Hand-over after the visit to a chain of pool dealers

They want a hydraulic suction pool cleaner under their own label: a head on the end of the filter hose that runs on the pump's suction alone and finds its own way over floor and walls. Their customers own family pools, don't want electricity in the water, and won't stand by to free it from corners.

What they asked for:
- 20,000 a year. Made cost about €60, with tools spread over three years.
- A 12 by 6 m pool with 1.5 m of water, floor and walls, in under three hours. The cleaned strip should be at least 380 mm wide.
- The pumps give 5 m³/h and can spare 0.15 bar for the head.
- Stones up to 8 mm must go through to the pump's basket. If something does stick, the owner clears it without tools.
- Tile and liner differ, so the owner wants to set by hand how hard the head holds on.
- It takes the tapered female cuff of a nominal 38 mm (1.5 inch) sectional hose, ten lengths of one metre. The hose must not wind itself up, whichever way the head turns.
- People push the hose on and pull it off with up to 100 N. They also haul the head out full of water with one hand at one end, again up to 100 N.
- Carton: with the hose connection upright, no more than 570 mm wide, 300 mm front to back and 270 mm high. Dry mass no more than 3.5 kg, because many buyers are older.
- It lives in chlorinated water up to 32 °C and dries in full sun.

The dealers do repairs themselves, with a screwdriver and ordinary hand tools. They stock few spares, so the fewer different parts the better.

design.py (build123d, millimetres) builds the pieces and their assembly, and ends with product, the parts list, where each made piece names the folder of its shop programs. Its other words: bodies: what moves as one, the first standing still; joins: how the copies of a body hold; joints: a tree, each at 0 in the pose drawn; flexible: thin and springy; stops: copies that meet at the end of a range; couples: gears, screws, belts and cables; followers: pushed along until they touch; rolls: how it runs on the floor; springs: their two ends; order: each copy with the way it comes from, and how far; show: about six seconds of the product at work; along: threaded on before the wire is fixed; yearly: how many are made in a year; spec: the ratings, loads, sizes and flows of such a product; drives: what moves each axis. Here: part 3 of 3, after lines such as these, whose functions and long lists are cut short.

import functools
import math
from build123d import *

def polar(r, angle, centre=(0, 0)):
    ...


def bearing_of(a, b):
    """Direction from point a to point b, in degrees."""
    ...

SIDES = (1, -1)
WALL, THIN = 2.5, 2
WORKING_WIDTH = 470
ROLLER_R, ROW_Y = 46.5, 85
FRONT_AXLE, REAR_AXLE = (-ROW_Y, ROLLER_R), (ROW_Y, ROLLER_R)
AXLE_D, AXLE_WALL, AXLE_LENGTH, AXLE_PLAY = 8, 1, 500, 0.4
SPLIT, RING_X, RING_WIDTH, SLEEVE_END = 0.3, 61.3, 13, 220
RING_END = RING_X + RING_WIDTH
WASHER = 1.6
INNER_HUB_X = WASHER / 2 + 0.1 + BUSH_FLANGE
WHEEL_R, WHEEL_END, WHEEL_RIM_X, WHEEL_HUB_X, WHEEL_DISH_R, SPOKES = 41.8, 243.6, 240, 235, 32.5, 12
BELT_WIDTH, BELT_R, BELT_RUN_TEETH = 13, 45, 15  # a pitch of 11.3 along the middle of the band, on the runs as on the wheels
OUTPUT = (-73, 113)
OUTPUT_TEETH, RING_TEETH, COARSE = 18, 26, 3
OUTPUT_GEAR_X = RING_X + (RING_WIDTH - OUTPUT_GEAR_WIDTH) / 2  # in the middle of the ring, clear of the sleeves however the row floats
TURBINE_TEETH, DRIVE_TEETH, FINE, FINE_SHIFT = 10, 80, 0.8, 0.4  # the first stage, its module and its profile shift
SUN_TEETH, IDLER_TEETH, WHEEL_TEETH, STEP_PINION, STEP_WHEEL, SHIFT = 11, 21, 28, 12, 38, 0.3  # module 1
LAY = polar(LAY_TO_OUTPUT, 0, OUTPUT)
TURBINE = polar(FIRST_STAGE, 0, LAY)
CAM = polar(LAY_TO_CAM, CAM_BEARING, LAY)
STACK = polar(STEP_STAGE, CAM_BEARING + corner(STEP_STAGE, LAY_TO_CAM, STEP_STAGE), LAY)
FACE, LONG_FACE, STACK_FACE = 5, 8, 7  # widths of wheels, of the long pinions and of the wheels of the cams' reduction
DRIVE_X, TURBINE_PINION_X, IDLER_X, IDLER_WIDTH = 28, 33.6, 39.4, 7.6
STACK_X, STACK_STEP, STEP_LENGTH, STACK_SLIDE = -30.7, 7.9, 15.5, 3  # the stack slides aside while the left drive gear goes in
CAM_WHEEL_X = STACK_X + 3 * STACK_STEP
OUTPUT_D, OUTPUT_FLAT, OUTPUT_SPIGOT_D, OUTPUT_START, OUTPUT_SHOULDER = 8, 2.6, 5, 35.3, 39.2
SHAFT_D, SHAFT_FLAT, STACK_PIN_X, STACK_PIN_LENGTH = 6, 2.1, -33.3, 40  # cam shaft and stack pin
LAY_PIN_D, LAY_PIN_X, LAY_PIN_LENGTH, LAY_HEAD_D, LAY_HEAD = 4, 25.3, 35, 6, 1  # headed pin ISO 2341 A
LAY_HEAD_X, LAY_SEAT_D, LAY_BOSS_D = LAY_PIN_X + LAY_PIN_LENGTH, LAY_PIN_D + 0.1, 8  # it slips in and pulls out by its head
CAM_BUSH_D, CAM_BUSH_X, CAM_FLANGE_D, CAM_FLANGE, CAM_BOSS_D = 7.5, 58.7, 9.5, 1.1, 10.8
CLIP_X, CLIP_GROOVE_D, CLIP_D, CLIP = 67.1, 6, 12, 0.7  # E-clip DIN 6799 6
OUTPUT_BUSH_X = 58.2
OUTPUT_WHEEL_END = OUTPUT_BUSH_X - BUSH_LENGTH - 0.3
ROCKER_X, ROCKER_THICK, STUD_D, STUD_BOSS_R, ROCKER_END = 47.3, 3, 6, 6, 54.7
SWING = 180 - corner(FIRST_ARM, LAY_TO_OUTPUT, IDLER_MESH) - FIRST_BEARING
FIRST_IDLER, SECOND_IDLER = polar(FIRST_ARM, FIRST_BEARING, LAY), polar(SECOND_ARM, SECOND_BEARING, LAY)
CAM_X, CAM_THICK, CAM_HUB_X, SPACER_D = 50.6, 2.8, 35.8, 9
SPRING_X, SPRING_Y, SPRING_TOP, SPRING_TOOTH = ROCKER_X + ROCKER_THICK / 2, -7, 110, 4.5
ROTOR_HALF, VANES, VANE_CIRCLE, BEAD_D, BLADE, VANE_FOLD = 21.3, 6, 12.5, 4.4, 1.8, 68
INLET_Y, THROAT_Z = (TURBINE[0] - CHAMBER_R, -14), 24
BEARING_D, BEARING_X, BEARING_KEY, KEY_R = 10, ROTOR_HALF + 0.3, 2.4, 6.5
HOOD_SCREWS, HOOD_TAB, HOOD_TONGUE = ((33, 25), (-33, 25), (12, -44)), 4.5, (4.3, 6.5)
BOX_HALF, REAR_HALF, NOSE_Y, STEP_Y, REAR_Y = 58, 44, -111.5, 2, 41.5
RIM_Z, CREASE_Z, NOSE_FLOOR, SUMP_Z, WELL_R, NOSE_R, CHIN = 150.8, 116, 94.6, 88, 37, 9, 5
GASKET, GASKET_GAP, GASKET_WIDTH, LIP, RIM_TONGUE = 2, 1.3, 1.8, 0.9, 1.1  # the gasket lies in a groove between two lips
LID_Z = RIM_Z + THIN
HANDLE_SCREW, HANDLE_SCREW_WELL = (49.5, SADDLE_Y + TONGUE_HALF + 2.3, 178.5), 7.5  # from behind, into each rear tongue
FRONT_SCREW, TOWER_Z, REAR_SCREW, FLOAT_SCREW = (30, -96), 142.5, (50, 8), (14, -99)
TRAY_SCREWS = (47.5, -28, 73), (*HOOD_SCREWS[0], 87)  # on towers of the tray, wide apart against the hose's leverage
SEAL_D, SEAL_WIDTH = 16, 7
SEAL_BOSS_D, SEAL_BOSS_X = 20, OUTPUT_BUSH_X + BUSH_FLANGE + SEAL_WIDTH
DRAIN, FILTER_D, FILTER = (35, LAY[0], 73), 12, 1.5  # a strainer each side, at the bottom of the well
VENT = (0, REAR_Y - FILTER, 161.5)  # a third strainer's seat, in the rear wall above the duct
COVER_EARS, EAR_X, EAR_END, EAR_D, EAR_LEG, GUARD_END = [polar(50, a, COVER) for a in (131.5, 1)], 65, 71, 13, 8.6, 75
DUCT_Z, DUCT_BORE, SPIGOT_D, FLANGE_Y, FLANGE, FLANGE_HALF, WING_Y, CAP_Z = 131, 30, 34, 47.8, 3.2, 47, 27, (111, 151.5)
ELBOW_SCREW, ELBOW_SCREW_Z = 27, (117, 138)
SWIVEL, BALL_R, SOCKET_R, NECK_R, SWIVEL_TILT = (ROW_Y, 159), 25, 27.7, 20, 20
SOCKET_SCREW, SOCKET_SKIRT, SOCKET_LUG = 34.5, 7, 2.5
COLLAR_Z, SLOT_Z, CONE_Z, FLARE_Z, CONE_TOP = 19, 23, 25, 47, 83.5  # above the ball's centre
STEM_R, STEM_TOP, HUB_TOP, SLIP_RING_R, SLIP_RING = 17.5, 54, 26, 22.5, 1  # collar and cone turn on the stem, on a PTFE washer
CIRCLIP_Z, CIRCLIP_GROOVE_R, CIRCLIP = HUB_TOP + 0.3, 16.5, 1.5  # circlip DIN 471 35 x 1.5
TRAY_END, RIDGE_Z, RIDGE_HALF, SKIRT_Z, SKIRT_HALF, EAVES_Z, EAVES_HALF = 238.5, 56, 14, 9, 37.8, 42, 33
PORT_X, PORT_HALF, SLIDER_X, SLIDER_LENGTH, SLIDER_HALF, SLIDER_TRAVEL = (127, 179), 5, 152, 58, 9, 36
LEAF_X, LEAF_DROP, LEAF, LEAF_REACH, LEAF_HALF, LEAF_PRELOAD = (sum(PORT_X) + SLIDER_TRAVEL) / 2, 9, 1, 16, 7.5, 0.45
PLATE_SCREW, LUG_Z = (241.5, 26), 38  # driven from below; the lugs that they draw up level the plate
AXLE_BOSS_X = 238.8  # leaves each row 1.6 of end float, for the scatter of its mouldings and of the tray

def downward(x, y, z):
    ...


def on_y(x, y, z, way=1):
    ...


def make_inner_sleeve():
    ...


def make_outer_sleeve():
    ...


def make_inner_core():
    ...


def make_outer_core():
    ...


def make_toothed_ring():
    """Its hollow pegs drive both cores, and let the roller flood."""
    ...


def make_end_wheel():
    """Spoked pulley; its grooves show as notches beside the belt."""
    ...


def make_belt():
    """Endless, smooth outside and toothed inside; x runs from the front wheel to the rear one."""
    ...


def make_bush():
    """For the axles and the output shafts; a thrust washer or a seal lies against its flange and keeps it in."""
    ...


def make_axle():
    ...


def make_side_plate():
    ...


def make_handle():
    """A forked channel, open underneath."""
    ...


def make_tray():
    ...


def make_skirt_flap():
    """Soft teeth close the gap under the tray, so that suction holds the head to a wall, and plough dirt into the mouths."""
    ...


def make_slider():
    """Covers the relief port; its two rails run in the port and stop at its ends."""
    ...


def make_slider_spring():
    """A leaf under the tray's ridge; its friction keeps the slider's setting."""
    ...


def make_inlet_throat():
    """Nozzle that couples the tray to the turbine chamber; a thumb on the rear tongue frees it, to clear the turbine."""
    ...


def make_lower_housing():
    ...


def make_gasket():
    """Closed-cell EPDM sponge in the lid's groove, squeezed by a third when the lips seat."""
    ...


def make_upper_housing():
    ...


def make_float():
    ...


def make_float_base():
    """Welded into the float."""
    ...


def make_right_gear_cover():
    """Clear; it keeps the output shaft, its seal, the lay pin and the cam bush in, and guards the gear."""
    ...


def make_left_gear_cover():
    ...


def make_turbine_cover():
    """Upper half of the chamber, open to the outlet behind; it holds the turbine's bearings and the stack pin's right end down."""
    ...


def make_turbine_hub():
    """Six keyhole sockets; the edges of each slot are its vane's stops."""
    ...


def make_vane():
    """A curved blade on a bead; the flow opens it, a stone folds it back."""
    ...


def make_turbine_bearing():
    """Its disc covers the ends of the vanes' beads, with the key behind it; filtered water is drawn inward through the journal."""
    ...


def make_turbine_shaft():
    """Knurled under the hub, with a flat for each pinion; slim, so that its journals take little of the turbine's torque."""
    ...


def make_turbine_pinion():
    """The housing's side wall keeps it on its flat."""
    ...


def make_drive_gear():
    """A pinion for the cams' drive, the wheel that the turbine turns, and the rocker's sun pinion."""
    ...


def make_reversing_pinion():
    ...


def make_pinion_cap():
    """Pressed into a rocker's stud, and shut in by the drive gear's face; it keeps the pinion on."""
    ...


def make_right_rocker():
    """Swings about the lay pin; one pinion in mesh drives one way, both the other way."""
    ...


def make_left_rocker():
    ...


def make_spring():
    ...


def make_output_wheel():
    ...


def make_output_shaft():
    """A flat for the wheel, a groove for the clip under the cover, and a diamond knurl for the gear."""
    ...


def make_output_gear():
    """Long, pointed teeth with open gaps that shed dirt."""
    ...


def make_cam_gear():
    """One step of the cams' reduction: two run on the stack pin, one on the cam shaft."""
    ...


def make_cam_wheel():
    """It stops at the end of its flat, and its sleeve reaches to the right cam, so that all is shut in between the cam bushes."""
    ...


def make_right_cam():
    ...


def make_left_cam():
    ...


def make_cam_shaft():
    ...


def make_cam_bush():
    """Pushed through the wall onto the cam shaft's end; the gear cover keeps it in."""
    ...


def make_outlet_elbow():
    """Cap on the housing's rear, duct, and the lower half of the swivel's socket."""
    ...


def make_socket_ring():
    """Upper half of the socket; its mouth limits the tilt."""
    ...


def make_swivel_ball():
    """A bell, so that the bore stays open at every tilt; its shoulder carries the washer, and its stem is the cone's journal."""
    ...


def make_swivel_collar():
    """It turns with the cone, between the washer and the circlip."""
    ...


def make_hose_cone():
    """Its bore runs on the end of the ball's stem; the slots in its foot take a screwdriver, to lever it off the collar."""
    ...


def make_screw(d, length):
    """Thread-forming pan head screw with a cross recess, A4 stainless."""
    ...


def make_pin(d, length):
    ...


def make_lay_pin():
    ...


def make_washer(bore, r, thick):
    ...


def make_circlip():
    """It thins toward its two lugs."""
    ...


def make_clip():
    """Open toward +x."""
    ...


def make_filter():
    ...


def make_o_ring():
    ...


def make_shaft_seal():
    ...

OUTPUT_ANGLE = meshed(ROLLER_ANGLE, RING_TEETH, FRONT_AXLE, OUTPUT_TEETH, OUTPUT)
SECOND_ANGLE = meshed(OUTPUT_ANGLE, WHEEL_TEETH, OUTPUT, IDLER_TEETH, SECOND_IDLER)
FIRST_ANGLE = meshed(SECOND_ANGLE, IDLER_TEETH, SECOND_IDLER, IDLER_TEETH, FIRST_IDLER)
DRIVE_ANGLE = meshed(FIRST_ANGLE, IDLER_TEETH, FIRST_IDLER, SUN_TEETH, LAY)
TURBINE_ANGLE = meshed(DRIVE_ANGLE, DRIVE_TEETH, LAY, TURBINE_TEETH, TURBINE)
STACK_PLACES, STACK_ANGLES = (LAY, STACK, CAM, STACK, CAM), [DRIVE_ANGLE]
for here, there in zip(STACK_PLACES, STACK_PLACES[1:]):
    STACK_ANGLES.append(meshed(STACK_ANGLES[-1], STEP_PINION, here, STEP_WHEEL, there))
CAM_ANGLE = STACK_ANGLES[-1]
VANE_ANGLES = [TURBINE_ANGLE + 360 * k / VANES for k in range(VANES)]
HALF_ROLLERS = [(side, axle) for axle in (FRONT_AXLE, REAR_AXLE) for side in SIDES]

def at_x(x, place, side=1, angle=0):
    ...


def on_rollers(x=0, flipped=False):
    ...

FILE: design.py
if __name__ == "__main__":
    inner_sleeve, outer_sleeve, inner_core, outer_core = make_inner_sleeve(), make_outer_sleeve(), make_inner_core(), make_outer_core()
    ring, wheel, belt = make_toothed_ring(), make_end_wheel(), make_belt()
    bush, axle, washer = make_bush(), make_axle(), make_washer(AXLE_D / 2 + 0.2, AXLE_D, WASHER)
    side_plate, handle, slider, leaf, cap = make_side_plate(), make_handle(), make_slider(), make_slider_spring(), make_pinion_cap()
    vane, bearing, turbine_pinion = make_vane(), make_turbine_bearing(), make_turbine_pinion()
    drive_gear, idler, cam_gear, spring = make_drive_gear(), make_reversing_pinion(), make_cam_gear(), make_spring()
    flap, clip, filter_disc = make_skirt_flap(), make_clip(), make_filter()
    output_wheel, output_shaft, output_gear = make_output_wheel(), make_output_shaft(), make_output_gear()
    screw, small_screw, lay_pin = make_screw(3.5, 13), make_screw(2.9, 9.5), make_lay_pin()
    output_seal, cam_bush = make_shaft_seal(), make_cam_bush()
    ends, swivel = (Location(), Rot(0, 0, 180)), Pos(0, *SWIVEL)
    assembly = Compound(children=[
        Location() * make_lower_housing(),  # Lower housing-1
        Location() * make_upper_housing(),  # Upper housing-1
        Pos(0, 0, RIM_Z + RIM_TONGUE - (GASKET - GASKET_GAP) / 2) * make_gasket(),  # Gasket-1
        Location() * make_float(),  # Float-1
        Location() * make_float_base(),  # Float base-1
        Location() * make_right_gear_cover(),  # Right gear cover-1
        Location() * make_left_gear_cover(),  # Left gear cover-1
        Location() * make_tray(),  # Tray-1
        Location() * make_inlet_throat(),  # Inlet throat-1
        *[end * flap for end in ends],  # Skirt flap
        *[end * Pos(SLIDER_X, 0, RIDGE_Z) * slider for end in ends],  # Slider
        *[end * Pos(LEAF_X, 0, RIDGE_Z - LEAF_DROP) * leaf for end in ends],  # Slider spring
        *[end * handle for end in ends],  # Handle
        *[end * side_plate for end in ends],  # Side plate
        *[at_x(0, place) * axle for place in (FRONT_AXLE, REAR_AXLE)],  # Axle
        *[place * inner_sleeve for place in on_rollers()],  # Inner sleeve
        *[place * outer_sleeve for place in on_rollers()],  # Outer sleeve
        *[place * inner_core for place in on_rollers()],  # Inner core
        *[place * outer_core for place in on_rollers()],  # Outer core
        *[place * ring for place in on_rollers(RING_X + RING_WIDTH / 2)],  # Toothed ring
        *[place * wheel for place in on_rollers()],  # End wheel
        *[place * bush for place in on_rollers(INNER_HUB_X, True)],  # Bush
        *[place * bush for place in on_rollers(WHEEL_HUB_X)],  # Bush
        *[at_x(OUTPUT_BUSH_X, OUTPUT, side) * bush for side in SIDES],  # Bush
        *[place * washer for place in on_rollers(AXLE_BOSS_X - WASHER)],  # Thrust washer
        *[at_x(-WASHER / 2, place) * washer for place in (FRONT_AXLE, REAR_AXLE)],  # Thrust washer
        *[at_x(WORKING_WIDTH / 2 - BELT_WIDTH, (0, ROLLER_R), side) * belt for side in SIDES],  # Belt
        Location() * make_turbine_cover(),  # Turbine cover-1
        at_x(0, TURBINE, 1, TURBINE_ANGLE) * make_turbine_hub(),  # Turbine hub-1
        at_x(0, TURBINE, 1, TURBINE_ANGLE) * make_turbine_shaft(),  # Turbine shaft-1
        *[at_x(0, polar(VANE_CIRCLE, angle, TURBINE), 1, angle) * vane for angle in VANE_ANGLES],  # Vane
        *[at_x(BEARING_X, TURBINE, side, 90) * bearing for side in SIDES],  # Turbine bearing
        *[at_x(TURBINE_PINION_X, TURBINE, side, TURBINE_ANGLE) * turbine_pinion for side in SIDES],  # Turbine pinion
        *[at_x(LAY_HEAD_X, LAY, side) * lay_pin for side in SIDES],  # Lay pin
        *[at_x(DRIVE_X, LAY, side, DRIVE_ANGLE) * drive_gear for side in SIDES],  # Drive gear
        at_x(ROCKER_X, LAY) * make_right_rocker(),  # Right rocker-1
        at_x(-ROCKER_X, LAY) * make_left_rocker(),  # Left rocker-1
        *[at_x(IDLER_X, FIRST_IDLER, side, FIRST_ANGLE) * idler for side in SIDES],  # Reversing pinion
        *[at_x(IDLER_X, SECOND_IDLER, side, SECOND_ANGLE) * idler for side in SIDES],  # Reversing pinion
        *[at_x(IDLER_X, place, side) * cap for place in (FIRST_IDLER, SECOND_IDLER) for side in SIDES],  # Pinion cap
        *[Pos(side * SPRING_X, SPRING_Y, SUMP_Z + WALL) * spring for side in SIDES],  # Follower spring
        *[at_x(OUTPUT_SHOULDER, OUTPUT, side, OUTPUT_ANGLE) * output_wheel for side in SIDES],  # Output wheel
        *[at_x(0, OUTPUT, side, OUTPUT_ANGLE) * output_shaft for side in SIDES],  # Output shaft
        *[at_x(SEAL_BOSS_X - SEAL_WIDTH, OUTPUT, side) * output_seal for side in SIDES],  # Output seal
        *[at_x(CLIP_X, OUTPUT, side, -90) * clip for side in SIDES],  # Clip
        *[at_x(OUTPUT_GEAR_X, OUTPUT, side, OUTPUT_ANGLE) * output_gear for side in SIDES],  # Output gear
        *[at_x(STACK_X + k * STACK_STEP, STACK_PLACES[k + 1], 1, STACK_ANGLES[k + 1]) * cam_gear for k in range(3)],  # Cam gear
        at_x(CAM_WHEEL_X, CAM, 1, CAM_ANGLE) * make_cam_wheel(),  # Cam wheel-1
        at_x(STACK_PIN_X, STACK) * make_pin(SHAFT_D, STACK_PIN_LENGTH),  # Stack pin-1
        at_x(0, CAM, 1, CAM_ANGLE) * make_cam_shaft(),  # Cam shaft-1
        at_x(CAM_X, CAM, 1, CAM_ANGLE) * make_right_cam(),  # Right cam-1
        at_x(-CAM_X, CAM, 1, CAM_ANGLE) * make_left_cam(),  # Left cam-1
        *[at_x(CAM_BUSH_X, CAM, side) * cam_bush for side in SIDES],  # Cam bush
        *[Pos(side * DRAIN[0], *DRAIN[1:]) * filter_disc for side in SIDES],  # Filter
        on_y(*VENT).location * filter_disc,  # Filter-3
        Location() * make_outlet_elbow(),  # Outlet elbow-1
        on_y(0, REAR_Y + 0.9, DUCT_Z).location * make_o_ring(),  # O-ring-1
        swivel * make_socket_ring(),  # Socket ring-1
        swivel * make_swivel_ball(),  # Swivel ball-1
        swivel * Pos(0, 0, COLLAR_Z - SLIP_RING) * make_washer(STEM_R + 0.2, SLIP_RING_R, SLIP_RING),  # Swivel washer-1
        swivel * make_swivel_collar(),  # Swivel collar-1
        swivel * Pos(0, 0, CIRCLIP_Z) * make_circlip(),  # Circlip-1
        swivel * make_hose_cone(),  # Hose cone-1
        *[Pos(x, y, TURBINE[1] + WALL) * screw for x, y in HOOD_SCREWS],  # Screw
        *[downward(side * FLOAT_SCREW[0], FLOAT_SCREW[1], LID_Z).location * screw for side in SIDES],  # Screw
        *[downward(side * x, y, z - WALL).location * screw for (x, y), z in ((FRONT_SCREW, TOWER_Z), (REAR_SCREW, RIM_Z)) for side in SIDES],  # Screw
        *[downward(side * x, y, z - WALL).location * screw for x, y, z in TRAY_SCREWS for side in SIDES],  # Screw
        *[downward(side * PLATE_SCREW[0], way * PLATE_SCREW[1], LUG_Z - WALL).location * screw for side in SIDES for way in SIDES],  # Screw
        *[on_y(side * HANDLE_SCREW[0], *HANDLE_SCREW[1:]).location * screw for side in SIDES],  # Screw
        *[at_x(EAR_X + THIN, place, side) * small_screw for side in SIDES for place in COVER_EARS],  # Small screw
        *[on_y(side * ELBOW_SCREW, FLANGE_Y + FLANGE, z).location * small_screw for side in SIDES for z in ELBOW_SCREW_Z],  # Small screw
        *[swivel * Pos(side * SOCKET_SCREW, 0, SOCKET_LUG - SOCKET_SKIRT) * small_screw for side in SIDES],  # Small screw
        *[downward(side * LEAF_X, 0, RIDGE_Z - LEAF_DROP - LEAF).location * small_screw for side in SIDES],  # Small screw
    ])


def made(name, material, finish):
    return {"folder": name.lower().replace(" ", "_"), "material": material, "finish": finish}


def copies(name, *numbers):
    return [f"{name}-{n}" for n in numbers]


def put(names, way, travel):
    return {"put": [names] if isinstance(names, str) else names, "from": way, "travel": travel}


def group(name, *steps):
    return {"group": name, "steps": list(steps)}


def hinge(name, place, x=0, on="frame", **more):
    return {"name": name, "type": "hinge", "on": on, "moves": name, "at": [x, *place], "axis": [1, 0, 0], **more}


def mesh(follows, drive, ratio, wheel, pinion):
    return {"follows": follows, "drive": drive, "ratio": ratio, "between": [wheel, pinion]}


NAVY, GREY, IVORY, BLACK = "#1c2158 plastic", "#7b8082 plastic", "#dcdacb plastic", "#101012 plastic"
# All are grades for sun and chlorine: stabilised acetal copolymer and PP, polyether TPU; named by their families
MOULDED = {
    ("ASA", NAVY): ["Lower housing", "Upper housing", "Tray", "Handle", "Side plate", "Socket ring"],
    ("ASA", GREY): ["Turbine cover", "Outlet elbow"],
    ("PP", GREY): ["Float", "Float base", "Inlet throat"],
    ("PP-GF30", "#5d6163 plastic"): ["Inner core", "Outer core", "Right rocker", "Left rocker"],
    ("copolyester", "clear"): ["Right gear cover", "Left gear cover"],
    ("TPU", "#696e71 rubber"): ["Inner sleeve", "Outer sleeve"],
    ("TPU", "black rubber"): ["Belt", "Skirt flap"],
    ("acetal (POM)", BLACK): ["End wheel"],
    ("acetal (POM)", GREY): ["Swivel ball", "Swivel collar", "Hose cone"],
    ("acetal (POM)", IVORY): ["Toothed ring", "Output gear", "Slider", "Pinion cap", "Bush", "Turbine hub", "Vane", "Turbine bearing",
                              "Turbine pinion", "Drive gear", "Reversing pinion", "Output wheel", "Cam gear", "Cam wheel", "Cam bush",
                              "Right cam", "Left cam"],
}
OTHERS = {
    ("stainless steel 316", "stainless steel"): ["Axle", "Turbine shaft", "Output shaft", "Cam shaft", "Follower spring"],
    ("foam", "black rubber"): ["Gasket"],  # closed-cell EPDM sponge
}
STAINLESS = {"material": "stainless steel 316", "finish": "stainless steel"}
RUBBER = {"material": "rubber EPDM", "finish": "black rubber"}
HANDS = (1, 1, "right"), (2, -1, "left")  # number of the copy, side, name
UP, DOWN = [0, 0, 1], [0, 0, -1]

bodies = {
    "frame": ["Lower housing-1"],
    "turbine": ["Turbine hub-1", "Turbine shaft-1", *copies("Turbine pinion", 1, 2)],
    "cam": ["Cam shaft-1", "Cam wheel-1", "Right cam-1", "Left cam-1"],
    "swivel": ["Swivel ball-1", "Swivel washer-1", "Circlip-1"],
    "cone": ["Hose cone-1", "Swivel collar-1"],
}
joints = [
    hinge("turbine", TURBINE, axis=[-1, 0, 0]),
    hinge("cam", CAM),
    {"name": "swivel", "type": "ball", "on": "frame", "moves": "swivel", "at": [0, *SWIVEL], "axis": UP,
     "range": [-SWIVEL_TILT, SWIVEL_TILT], "holds_by": "load"},
    hinge("cone", (SWIVEL[0], SWIVEL[1] + COLLAR_Z), on="swivel", axis=UP, holds_by="load"),
]
joins = [
    ["Turbine hub-1", "Turbine shaft-1", "press"],
    ["Float base-1", "Float-1", "weld"],
    ["Inlet throat-1", "Tray-1", "snap"],
    ["Hose cone-1", "Swivel collar-1", "snap"],
    ["Circlip-1", "Swivel ball-1", "snap"],
]
couples, stops, followers, springs, roller_steps = [], [], [], [], []

vane_joints = [f"vane {n}" for n in range(1, VANES + 1)]
for n, (name, angle) in enumerate(zip(vane_joints, VANE_ANGLES), 1):
    bodies[name] = [f"Vane-{n}"]
    joints.append(hinge(name, polar(VANE_CIRCLE, angle, TURBINE), on="turbine", range=[0, VANE_FOLD], holds_by="load"))
    stops += [{"joint": name, "at": end, "between": [f"Vane-{n}", "Turbine hub-1"]} for end in (0, VANE_FOLD)]

stack = ["Drive gear-2", *copies("Cam gear", 1, 2, 3), "Cam wheel-1"]
stack_joints = ["left drive", "cam step 1", "cam step 2", "cam step 3", "cam"]
for n in range(1, 5):
    couples.append(mesh(stack_joints[n], stack_joints[n - 1], -STEP_PINION / STEP_WHEEL, stack[n], stack[n - 1]))
    if n < 4:
        bodies[stack_joints[n]] = [stack[n]]
        joints.append(hinge(stack_joints[n], STACK_PLACES[n], STACK_X + (n - 1) * STACK_STEP))

for n, (side, place) in enumerate(HALF_ROLLERS, 1):
    name = f"{'right' if side > 0 else 'left'} {'front' if place == FRONT_AXLE else 'rear'} roller"
    inward, outward = [-side, 0, 0], [side, 0, 0]
    bodies[name] = [f"{piece}-{n}" for piece in ("Outer sleeve", "Inner sleeve", "Outer core", "Inner core", "Toothed ring",
                                                 "End wheel")] + copies("Bush", n, n + 4)
    joints.append(hinge(name, place, side * RING_END))
    joins += [[f"{a}-{n}", f"{b}-{n}", "press"]
              for a, b in (("Outer sleeve", "Outer core"), ("Inner sleeve", "Inner core"), ("Toothed ring", "Outer core"),
                           ("Toothed ring", "Inner core"), ("End wheel", "Outer core"), ("Bush", "Inner core"))]
    joins.append([f"Bush-{n + 4}", f"End wheel-{n}", "press"])
    roller_steps += [
        group(f"inner part {n}", {"put": [f"Inner core-{n}"]}, put(f"Bush-{n}", inward, 20), put(f"Inner sleeve-{n}", outward, 70)),
        group(name, {"put": [f"Outer core-{n}"]}, put(f"Outer sleeve-{n}", inward, 160), put(f"Toothed ring-{n}", inward, 20),
              put(f"@inner part {n}", inward, 20),
              put(f"End wheel-{n}", outward, 20), put(f"Bush-{n + 4}", outward, 30)),
    ]

for n, side, hand in HANDS:
    rocker, first, second = f"{hand.capitalize()} rocker-1", f"Reversing pinion-{n}", f"Reversing pinion-{n + 2}"
    bodies.update({
        f"{hand} drive": [f"Drive gear-{n}"],
        f"{hand} rocker": [rocker, *copies("Pinion cap", n, n + 2)],
        f"{hand} first pinion": [first],
        f"{hand} second pinion": [second],
        f"{hand} output": [f"Output shaft-{n}", f"Output wheel-{n}", f"Output gear-{n}", f"Clip-{n}"],
        f"{hand} slider": [f"Slider-{n}", f"Slider spring-{n}", f"Small screw-{n + 10}"],
    })
    joints += [
        hinge(f"{hand} drive", LAY, side * (DRIVE_X + LONG_FACE)),
        hinge(f"{hand} rocker", LAY, side * SPRING_X, range=[0, SWING]),
        hinge(f"{hand} first pinion", FIRST_IDLER, side * (IDLER_X + IDLER_WIDTH / 2), f"{hand} rocker"),
        hinge(f"{hand} second pinion", SECOND_IDLER, side * (IDLER_X + IDLER_WIDTH / 2), f"{hand} rocker"),
        hinge(f"{hand} output", OUTPUT, side * OUTPUT_WHEEL_END),
        {"name": f"{hand} slider", "type": "slide", "on": "frame", "moves": f"{hand} slider", "at": [side * SLIDER_X, 0, RIDGE_Z],
         "axis": [-side, 0, 0], "range": [0, SLIDER_TRAVEL],
         "holds_by": [f"Slider spring-{n}", "Tray-1"]},
    ]
    couples += [
        mesh(f"{hand} drive", "turbine", TURBINE_TEETH / DRIVE_TEETH, f"Drive gear-{n}", f"Turbine pinion-{n}"),
        mesh(f"{hand} first pinion", f"{hand} drive", -SUN_TEETH / IDLER_TEETH, first, f"Drive gear-{n}"),
        mesh(f"{hand} second pinion", f"{hand} first pinion", -1, second, first),
        mesh(f"{hand} output", f"{hand} second pinion", -IDLER_TEETH / WHEEL_TEETH, f"Output wheel-{n}", second),
        mesh(f"{hand} front roller", f"{hand} output", -OUTPUT_TEETH / RING_TEETH, f"Toothed ring-{n}", f"Output gear-{n}"),
        {"follows": f"{hand} rear roller", "drive": f"{hand} front roller", "between": [f"End wheel-{n + 2}", f"End wheel-{n}"],
         "belt": f"Belt-{n}"},
    ]
    followers.append({"joint": f"{hand} rocker", "between": [rocker, f"{hand.capitalize()} cam-1"], "toward": 1})
    springs.append({"copy": f"Follower spring-{n}", "from": ["frame", [side * SPRING_X, SPRING_Y, SUMP_Z + WALL]],
                    "to": [f"{hand} rocker", [side * SPRING_X, SPRING_Y, SPRING_TOP]]})
    stops += [{"joint": f"{hand} slider", "at": end, "between": [f"Slider-{n}", "Tray-1"]} for end in (0, SLIDER_TRAVEL)]
    stops += [{"joint": f"{hand} rocker", "at": end, "between": [rocker, "Lower housing-1"]} for end in (0, SWING)]
    joins += [
        *[[cap, rocker, "press"] for cap in copies("Pinion cap", n, n + 2)],
        [f"Bush-{n + 8}", "Lower housing-1", "press"],
        [f"Output gear-{n}", f"Output shaft-{n}", "press"],
        [f"Output seal-{n}", "Lower housing-1", "press"],
        [f"Skirt flap-{n}", "Tray-1", "snap"],
    ]


def each_side(name, travel, first=0):
    """One step a side, from outside."""
    return [put(f"{name}-{n + first}", [side, 0, 0], travel) for n, side, _ in HANDS]


def into_mesh(name, centre, other, depth=2.4):
    """Lowered beside the other gear, then moved into its teeth."""
    aside = [0, *polar(depth, bearing_of(other, centre))]
    return {"put": [name], "path": [aside, [0, 0, 90]]}


order = [
    group("turbine", {"put": ["Turbine shaft-1"]}, put("Turbine hub-1", [1, 0, 0], 70),
          put(copies("Vane", *range(1, VANES + 1)), [1, 0, 0], 50), *each_side("Turbine bearing", 25), *each_side("Turbine pinion", 15)),
    *[group(f"{hand} rocker", {"put": [f"{hand.capitalize()} rocker-1"]}, put(f"Reversing pinion-{n}", [-side, 0, 0], 15),
            put(f"Reversing pinion-{n + 2}", [-side, 0, 0], 15),
            put(copies("Pinion cap", n, n + 2), [-side, 0, 0], 15), put(f"Drive gear-{n}", [-side, 0, 0], 15)) for n, side, hand in HANDS],
    group("stack", {"put": ["Stack pin-1"]}, put("Cam gear-1", [1, 0, 0], 35), put("Cam gear-3", [1, 0, 0], 25)),
    group("cams", {"put": ["Cam shaft-1"]}, put("Cam wheel-1", [1, 0, 0], 70), put("Right cam-1", [1, 0, 0], 30),
          put("Cam gear-2", [-1, 0, 0], 55), put("Left cam-1", [-1, 0, 0], 30)),
    group("float", {"put": ["Float-1"]}, put("Float base-1", DOWN, 40)),
    group("top", {"put": ["Upper housing-1"]}, put("@float", UP, 40), put(copies("Screw", 4, 5), DOWN, 20),
          put("Gasket-1", DOWN, 40)),
    *[group(f"{hand} output unit", {"put": [f"Output shaft-{n}"]}, put(f"Clip-{n}", UP, 15),
            put(f"{hand.capitalize()} gear cover-1", [side, 0, 0], 30), put(f"Output gear-{n}", [side, 0, 0], 25))
      for n, side, hand in HANDS],
    group("swivel", {"put": ["Outlet elbow-1"]}, put("Swivel ball-1", UP, 30), put("Socket ring-1", UP, 60),
          put(copies("Small screw", 9, 10), UP, 20), put("Swivel washer-1", UP, 40), put("Swivel collar-1", UP, 45),
          put("Circlip-1", UP, 30), put("Hose cone-1", UP, 35), put("O-ring-1", [0, -1, 0], 10)),
    group("tray", {"put": ["Tray-1"]}, put(copies("Slider", 1, 2), UP, 20), put(copies("Slider spring", 1, 2), DOWN, 50),
          put(copies("Small screw", 11, 12), DOWN, 50)),
    *roller_steps,
    *[group(f"{row} row", {"put": [f"Axle-{n}"]}, put(f"Thrust washer-{n + 4}", [1, 0, 0], 260),
            *[put(f"@{hand} {row} roller", [side, 0, 0], 260) for _, side, hand in HANDS], *each_side("Thrust washer", 20, 2 * n - 2))
      for n, row in ((1, "front"), (2, "rear"))],
    {"put": ["Lower housing-1"]},
    *each_side("Bush", 30, 8),
    *each_side("Output seal", 15),
    put(copies("Follower spring", 1, 2), UP, 70),
    put("@stack", UP, 60),
    put("@turbine", UP, 90),
    put("Turbine cover-1", UP, 60),
    put(copies("Screw", 1, 2, 3), UP, 60),
    into_mesh("@right rocker", LAY, TURBINE, 2 * FINE + 0.1),
    put("Lay pin-1", [1, 0, 0], 40),
    {**into_mesh("@left rocker", LAY, TURBINE, 2 * FINE + 0.1), "aside": dict.fromkeys(copies("Cam gear", 1, 3), [STACK_SLIDE, 0, 0])},
    put("Lay pin-2", [-1, 0, 0], 40),
    into_mesh("@cams", CAM, STACK),
    *each_side("Cam bush", 15),
    *[step for n, side, hand in HANDS
      for step in (into_mesh(f"Output wheel-{n}", OUTPUT, SECOND_IDLER, 4), put(f"@{hand} output unit", [side, 0, 0], 50),
                   put(copies("Small screw", 2 * n - 1, 2 * n), [side, 0, 0], 20))],
    put("@top", UP, 50),
    put(copies("Screw", 6, 7, 8, 9), DOWN, 70),
    put("Filter-3", [0, 1, 0], 10),
    put("@swivel", [0, 1, 0], 30),
    put(copies("Small screw", 5, 6, 7, 8), [0, 1, 0], 20),
    put(copies("Filter", 1, 2), DOWN, 10),
    put("@tray", DOWN, 40),
    put(copies("Screw", 10, 11, 12, 13), DOWN, 90),
    put("@front row", [0, *polar(1, bearing_of(OUTPUT, FRONT_AXLE))], 60),
    put("@rear row", DOWN, 60),
    {"put": copies("Belt", 1, 2), "in_place": "wound"},  # endless: they are stretched by 2% over the wheels' rims
    *[step for n, side, _ in HANDS
      for step in (put(f"Handle-{n}", [side, 0, 0], 30), put(f"Side plate-{n}", [side, 0, 0], 20),
                   put(copies("Screw", 12 + 2 * n, 13 + 2 * n), DOWN, 50))],
    put(copies("Screw", 18, 19), [0, 1, 0], 30),
    put("Inlet throat-1", DOWN, 75),
    put(copies("Skirt flap", 1, 2), DOWN, 15),
]

# Supply: the pool pump's suction, set by the flow valve to 5 m3/h, with about 8 kPa across the head; there is no electric part.
# The 16 x 42 nozzle gives the turbine 0.075 N m at rest and 0.05 N m at 260 rpm; through 8 x 2.55 x 1.44 = 29.4 that is 2.6 m/min.
# The sleeves' stretch lifts the head 0.4 and the axles' play drops it 0.3, so the flaps stand 0.7 off the floor and leave 2300 mm2.
# That holds the head down by 13 N, or 7.7 N with the sliders open; flooded, it weighs 6 N under water, and the rollers slip at 15 N.
# At 55% efficiency the turbine stalls at 26 N, so the cams turn on at an obstacle: once in 804 turns, a reversal every 4 m.
TURBINE_RPM, TURBINE_TORQUE, STALL_TORQUE = 260, 0.05, 0.075
HAND = 100  # N, to push the hose on or pull it off, and to lift the head full of water by one handle
HANGING = [0.9, 0.1, 0.4]  # the way of that pull, once the head has swung under the hand

product = {
    "name": "Hydraulic suction pool cleaner",
    "yearly": 20000,
    "pieces": {
        **{name: made(name, *stuff) for stuff, names in [*MOULDED.items(), *OTHERS.items()] for name in names},
        "Slider spring": {**made("Slider spring", "acetal (POM)", IVORY), "flexible": True},
        "Screw": {"bought": "TAPPING 3.5x13", **STAINLESS},
        "Small screw": {"bought": "TAPPING 2.9x9.5", **STAINLESS},
        "Lay pin": {"bought": f"headed pin ISO 2341 A, {LAY_PIN_D} x {LAY_PIN_LENGTH}", **STAINLESS, "grams": 3.7},
        "Stack pin": {"bought": f"ISO2338 {SHAFT_D}x{STACK_PIN_LENGTH}", **STAINLESS},
        "Thrust washer": {"bought": "ptfe washer M8, 8.4 x 16 x 1.6", "material": "PTFE", "finish": "white plastic", "grams": 0.5},
        "Clip": {"bought": f"DIN6799 {CLIP_GROOVE_D}", **STAINLESS},
        "Swivel washer": {"bought": "ptfe thrust washer 35.4 x 45 x 1", "material": "PTFE", "finish": "white plastic", "grams": 1.3},
        "Circlip": {"bought": "shaft circlip DIN 471 35 x 1.5, groove 33 x 1.6", **STAINLESS, "grams": 4.1},
        "Filter": {"bought": f"mesh filter disc {FILTER_D} x {FILTER}, 300 micron", "material": "PP", "finish": "white plastic", "grams": 0.1},
        "O-ring": {"bought": "ORING 34x2", **RUBBER},
        "Output seal": {"bought": "rotary shaft seal 8 x 16 x 7, type A, EPDM with stainless spring", **RUBBER, "grams": 2.4},
    },
    "bodies": bodies,
    "joins": joins,
    "joints": joints,
    "stops": stops,
    "couples": couples,
    "followers": followers,
    "springs": springs,
    "drives": [{"joint": "turbine", "by": ["Turbine cover-1", "Turbine hub-1"], "rated": TURBINE_TORQUE, "peak": STALL_TORQUE,
                "speed": 6 * TURBINE_RPM}],
    "rolls": {"along": [0, -1, 0], "driven_by": "right front roller",
              "wheels": [[f"{hand} {row} roller", f"Outer sleeve-{n + k}"] for k, row in ((0, "front"), (2, "rear"))
                         for n, _, hand in HANDS]},
    "order": order,
    "show": [
        {"move": {"right slider": SLIDER_TRAVEL, "left slider": SLIDER_TRAVEL, **dict.fromkeys(vane_joints, VANE_FOLD)}, "seconds": 0.8},
        {"move": {"right slider": 0, "left slider": 0, **dict.fromkeys(vane_joints, 0), "swivel.tilt": -15}, "seconds": 0.8},
        {"move": {"turbine": 3500, "cone": 90, "swivel.lean": 12}, "seconds": 2.25, "steady": True},
        {"move": {"turbine": 7000, "cone": 200, "swivel.lean": -12, "swivel.tilt": 0}, "seconds": 2.25, "steady": True},
    ],
    "spec": {
        "grams": 3150,
        "loads": [
            *[{"on": "Hose cone-1", "newtons": HAND, "way": way, "at": [0, SWIVEL[0], SWIVEL[1] + FLARE_Z]} for way in (UP, DOWN)],
            *[{"on": "Handle-1", "newtons": HAND, "way": way, "at": [163, 21, 160]} for way in (UP, HANGING)],
            {"joint": "turbine", "newton_metres": STALL_TORQUE},
        ],
        "flows": [{"of": "water", "bar": 0.15, "in": [0, -20, THROAT_Z + 3], "out": [0, SWIVEL[0], SWIVEL[1] + CONE_TOP - 3],
                   "open": dict.fromkeys(vane_joints, VANE_FOLD), "bore": 8}],
    },
}
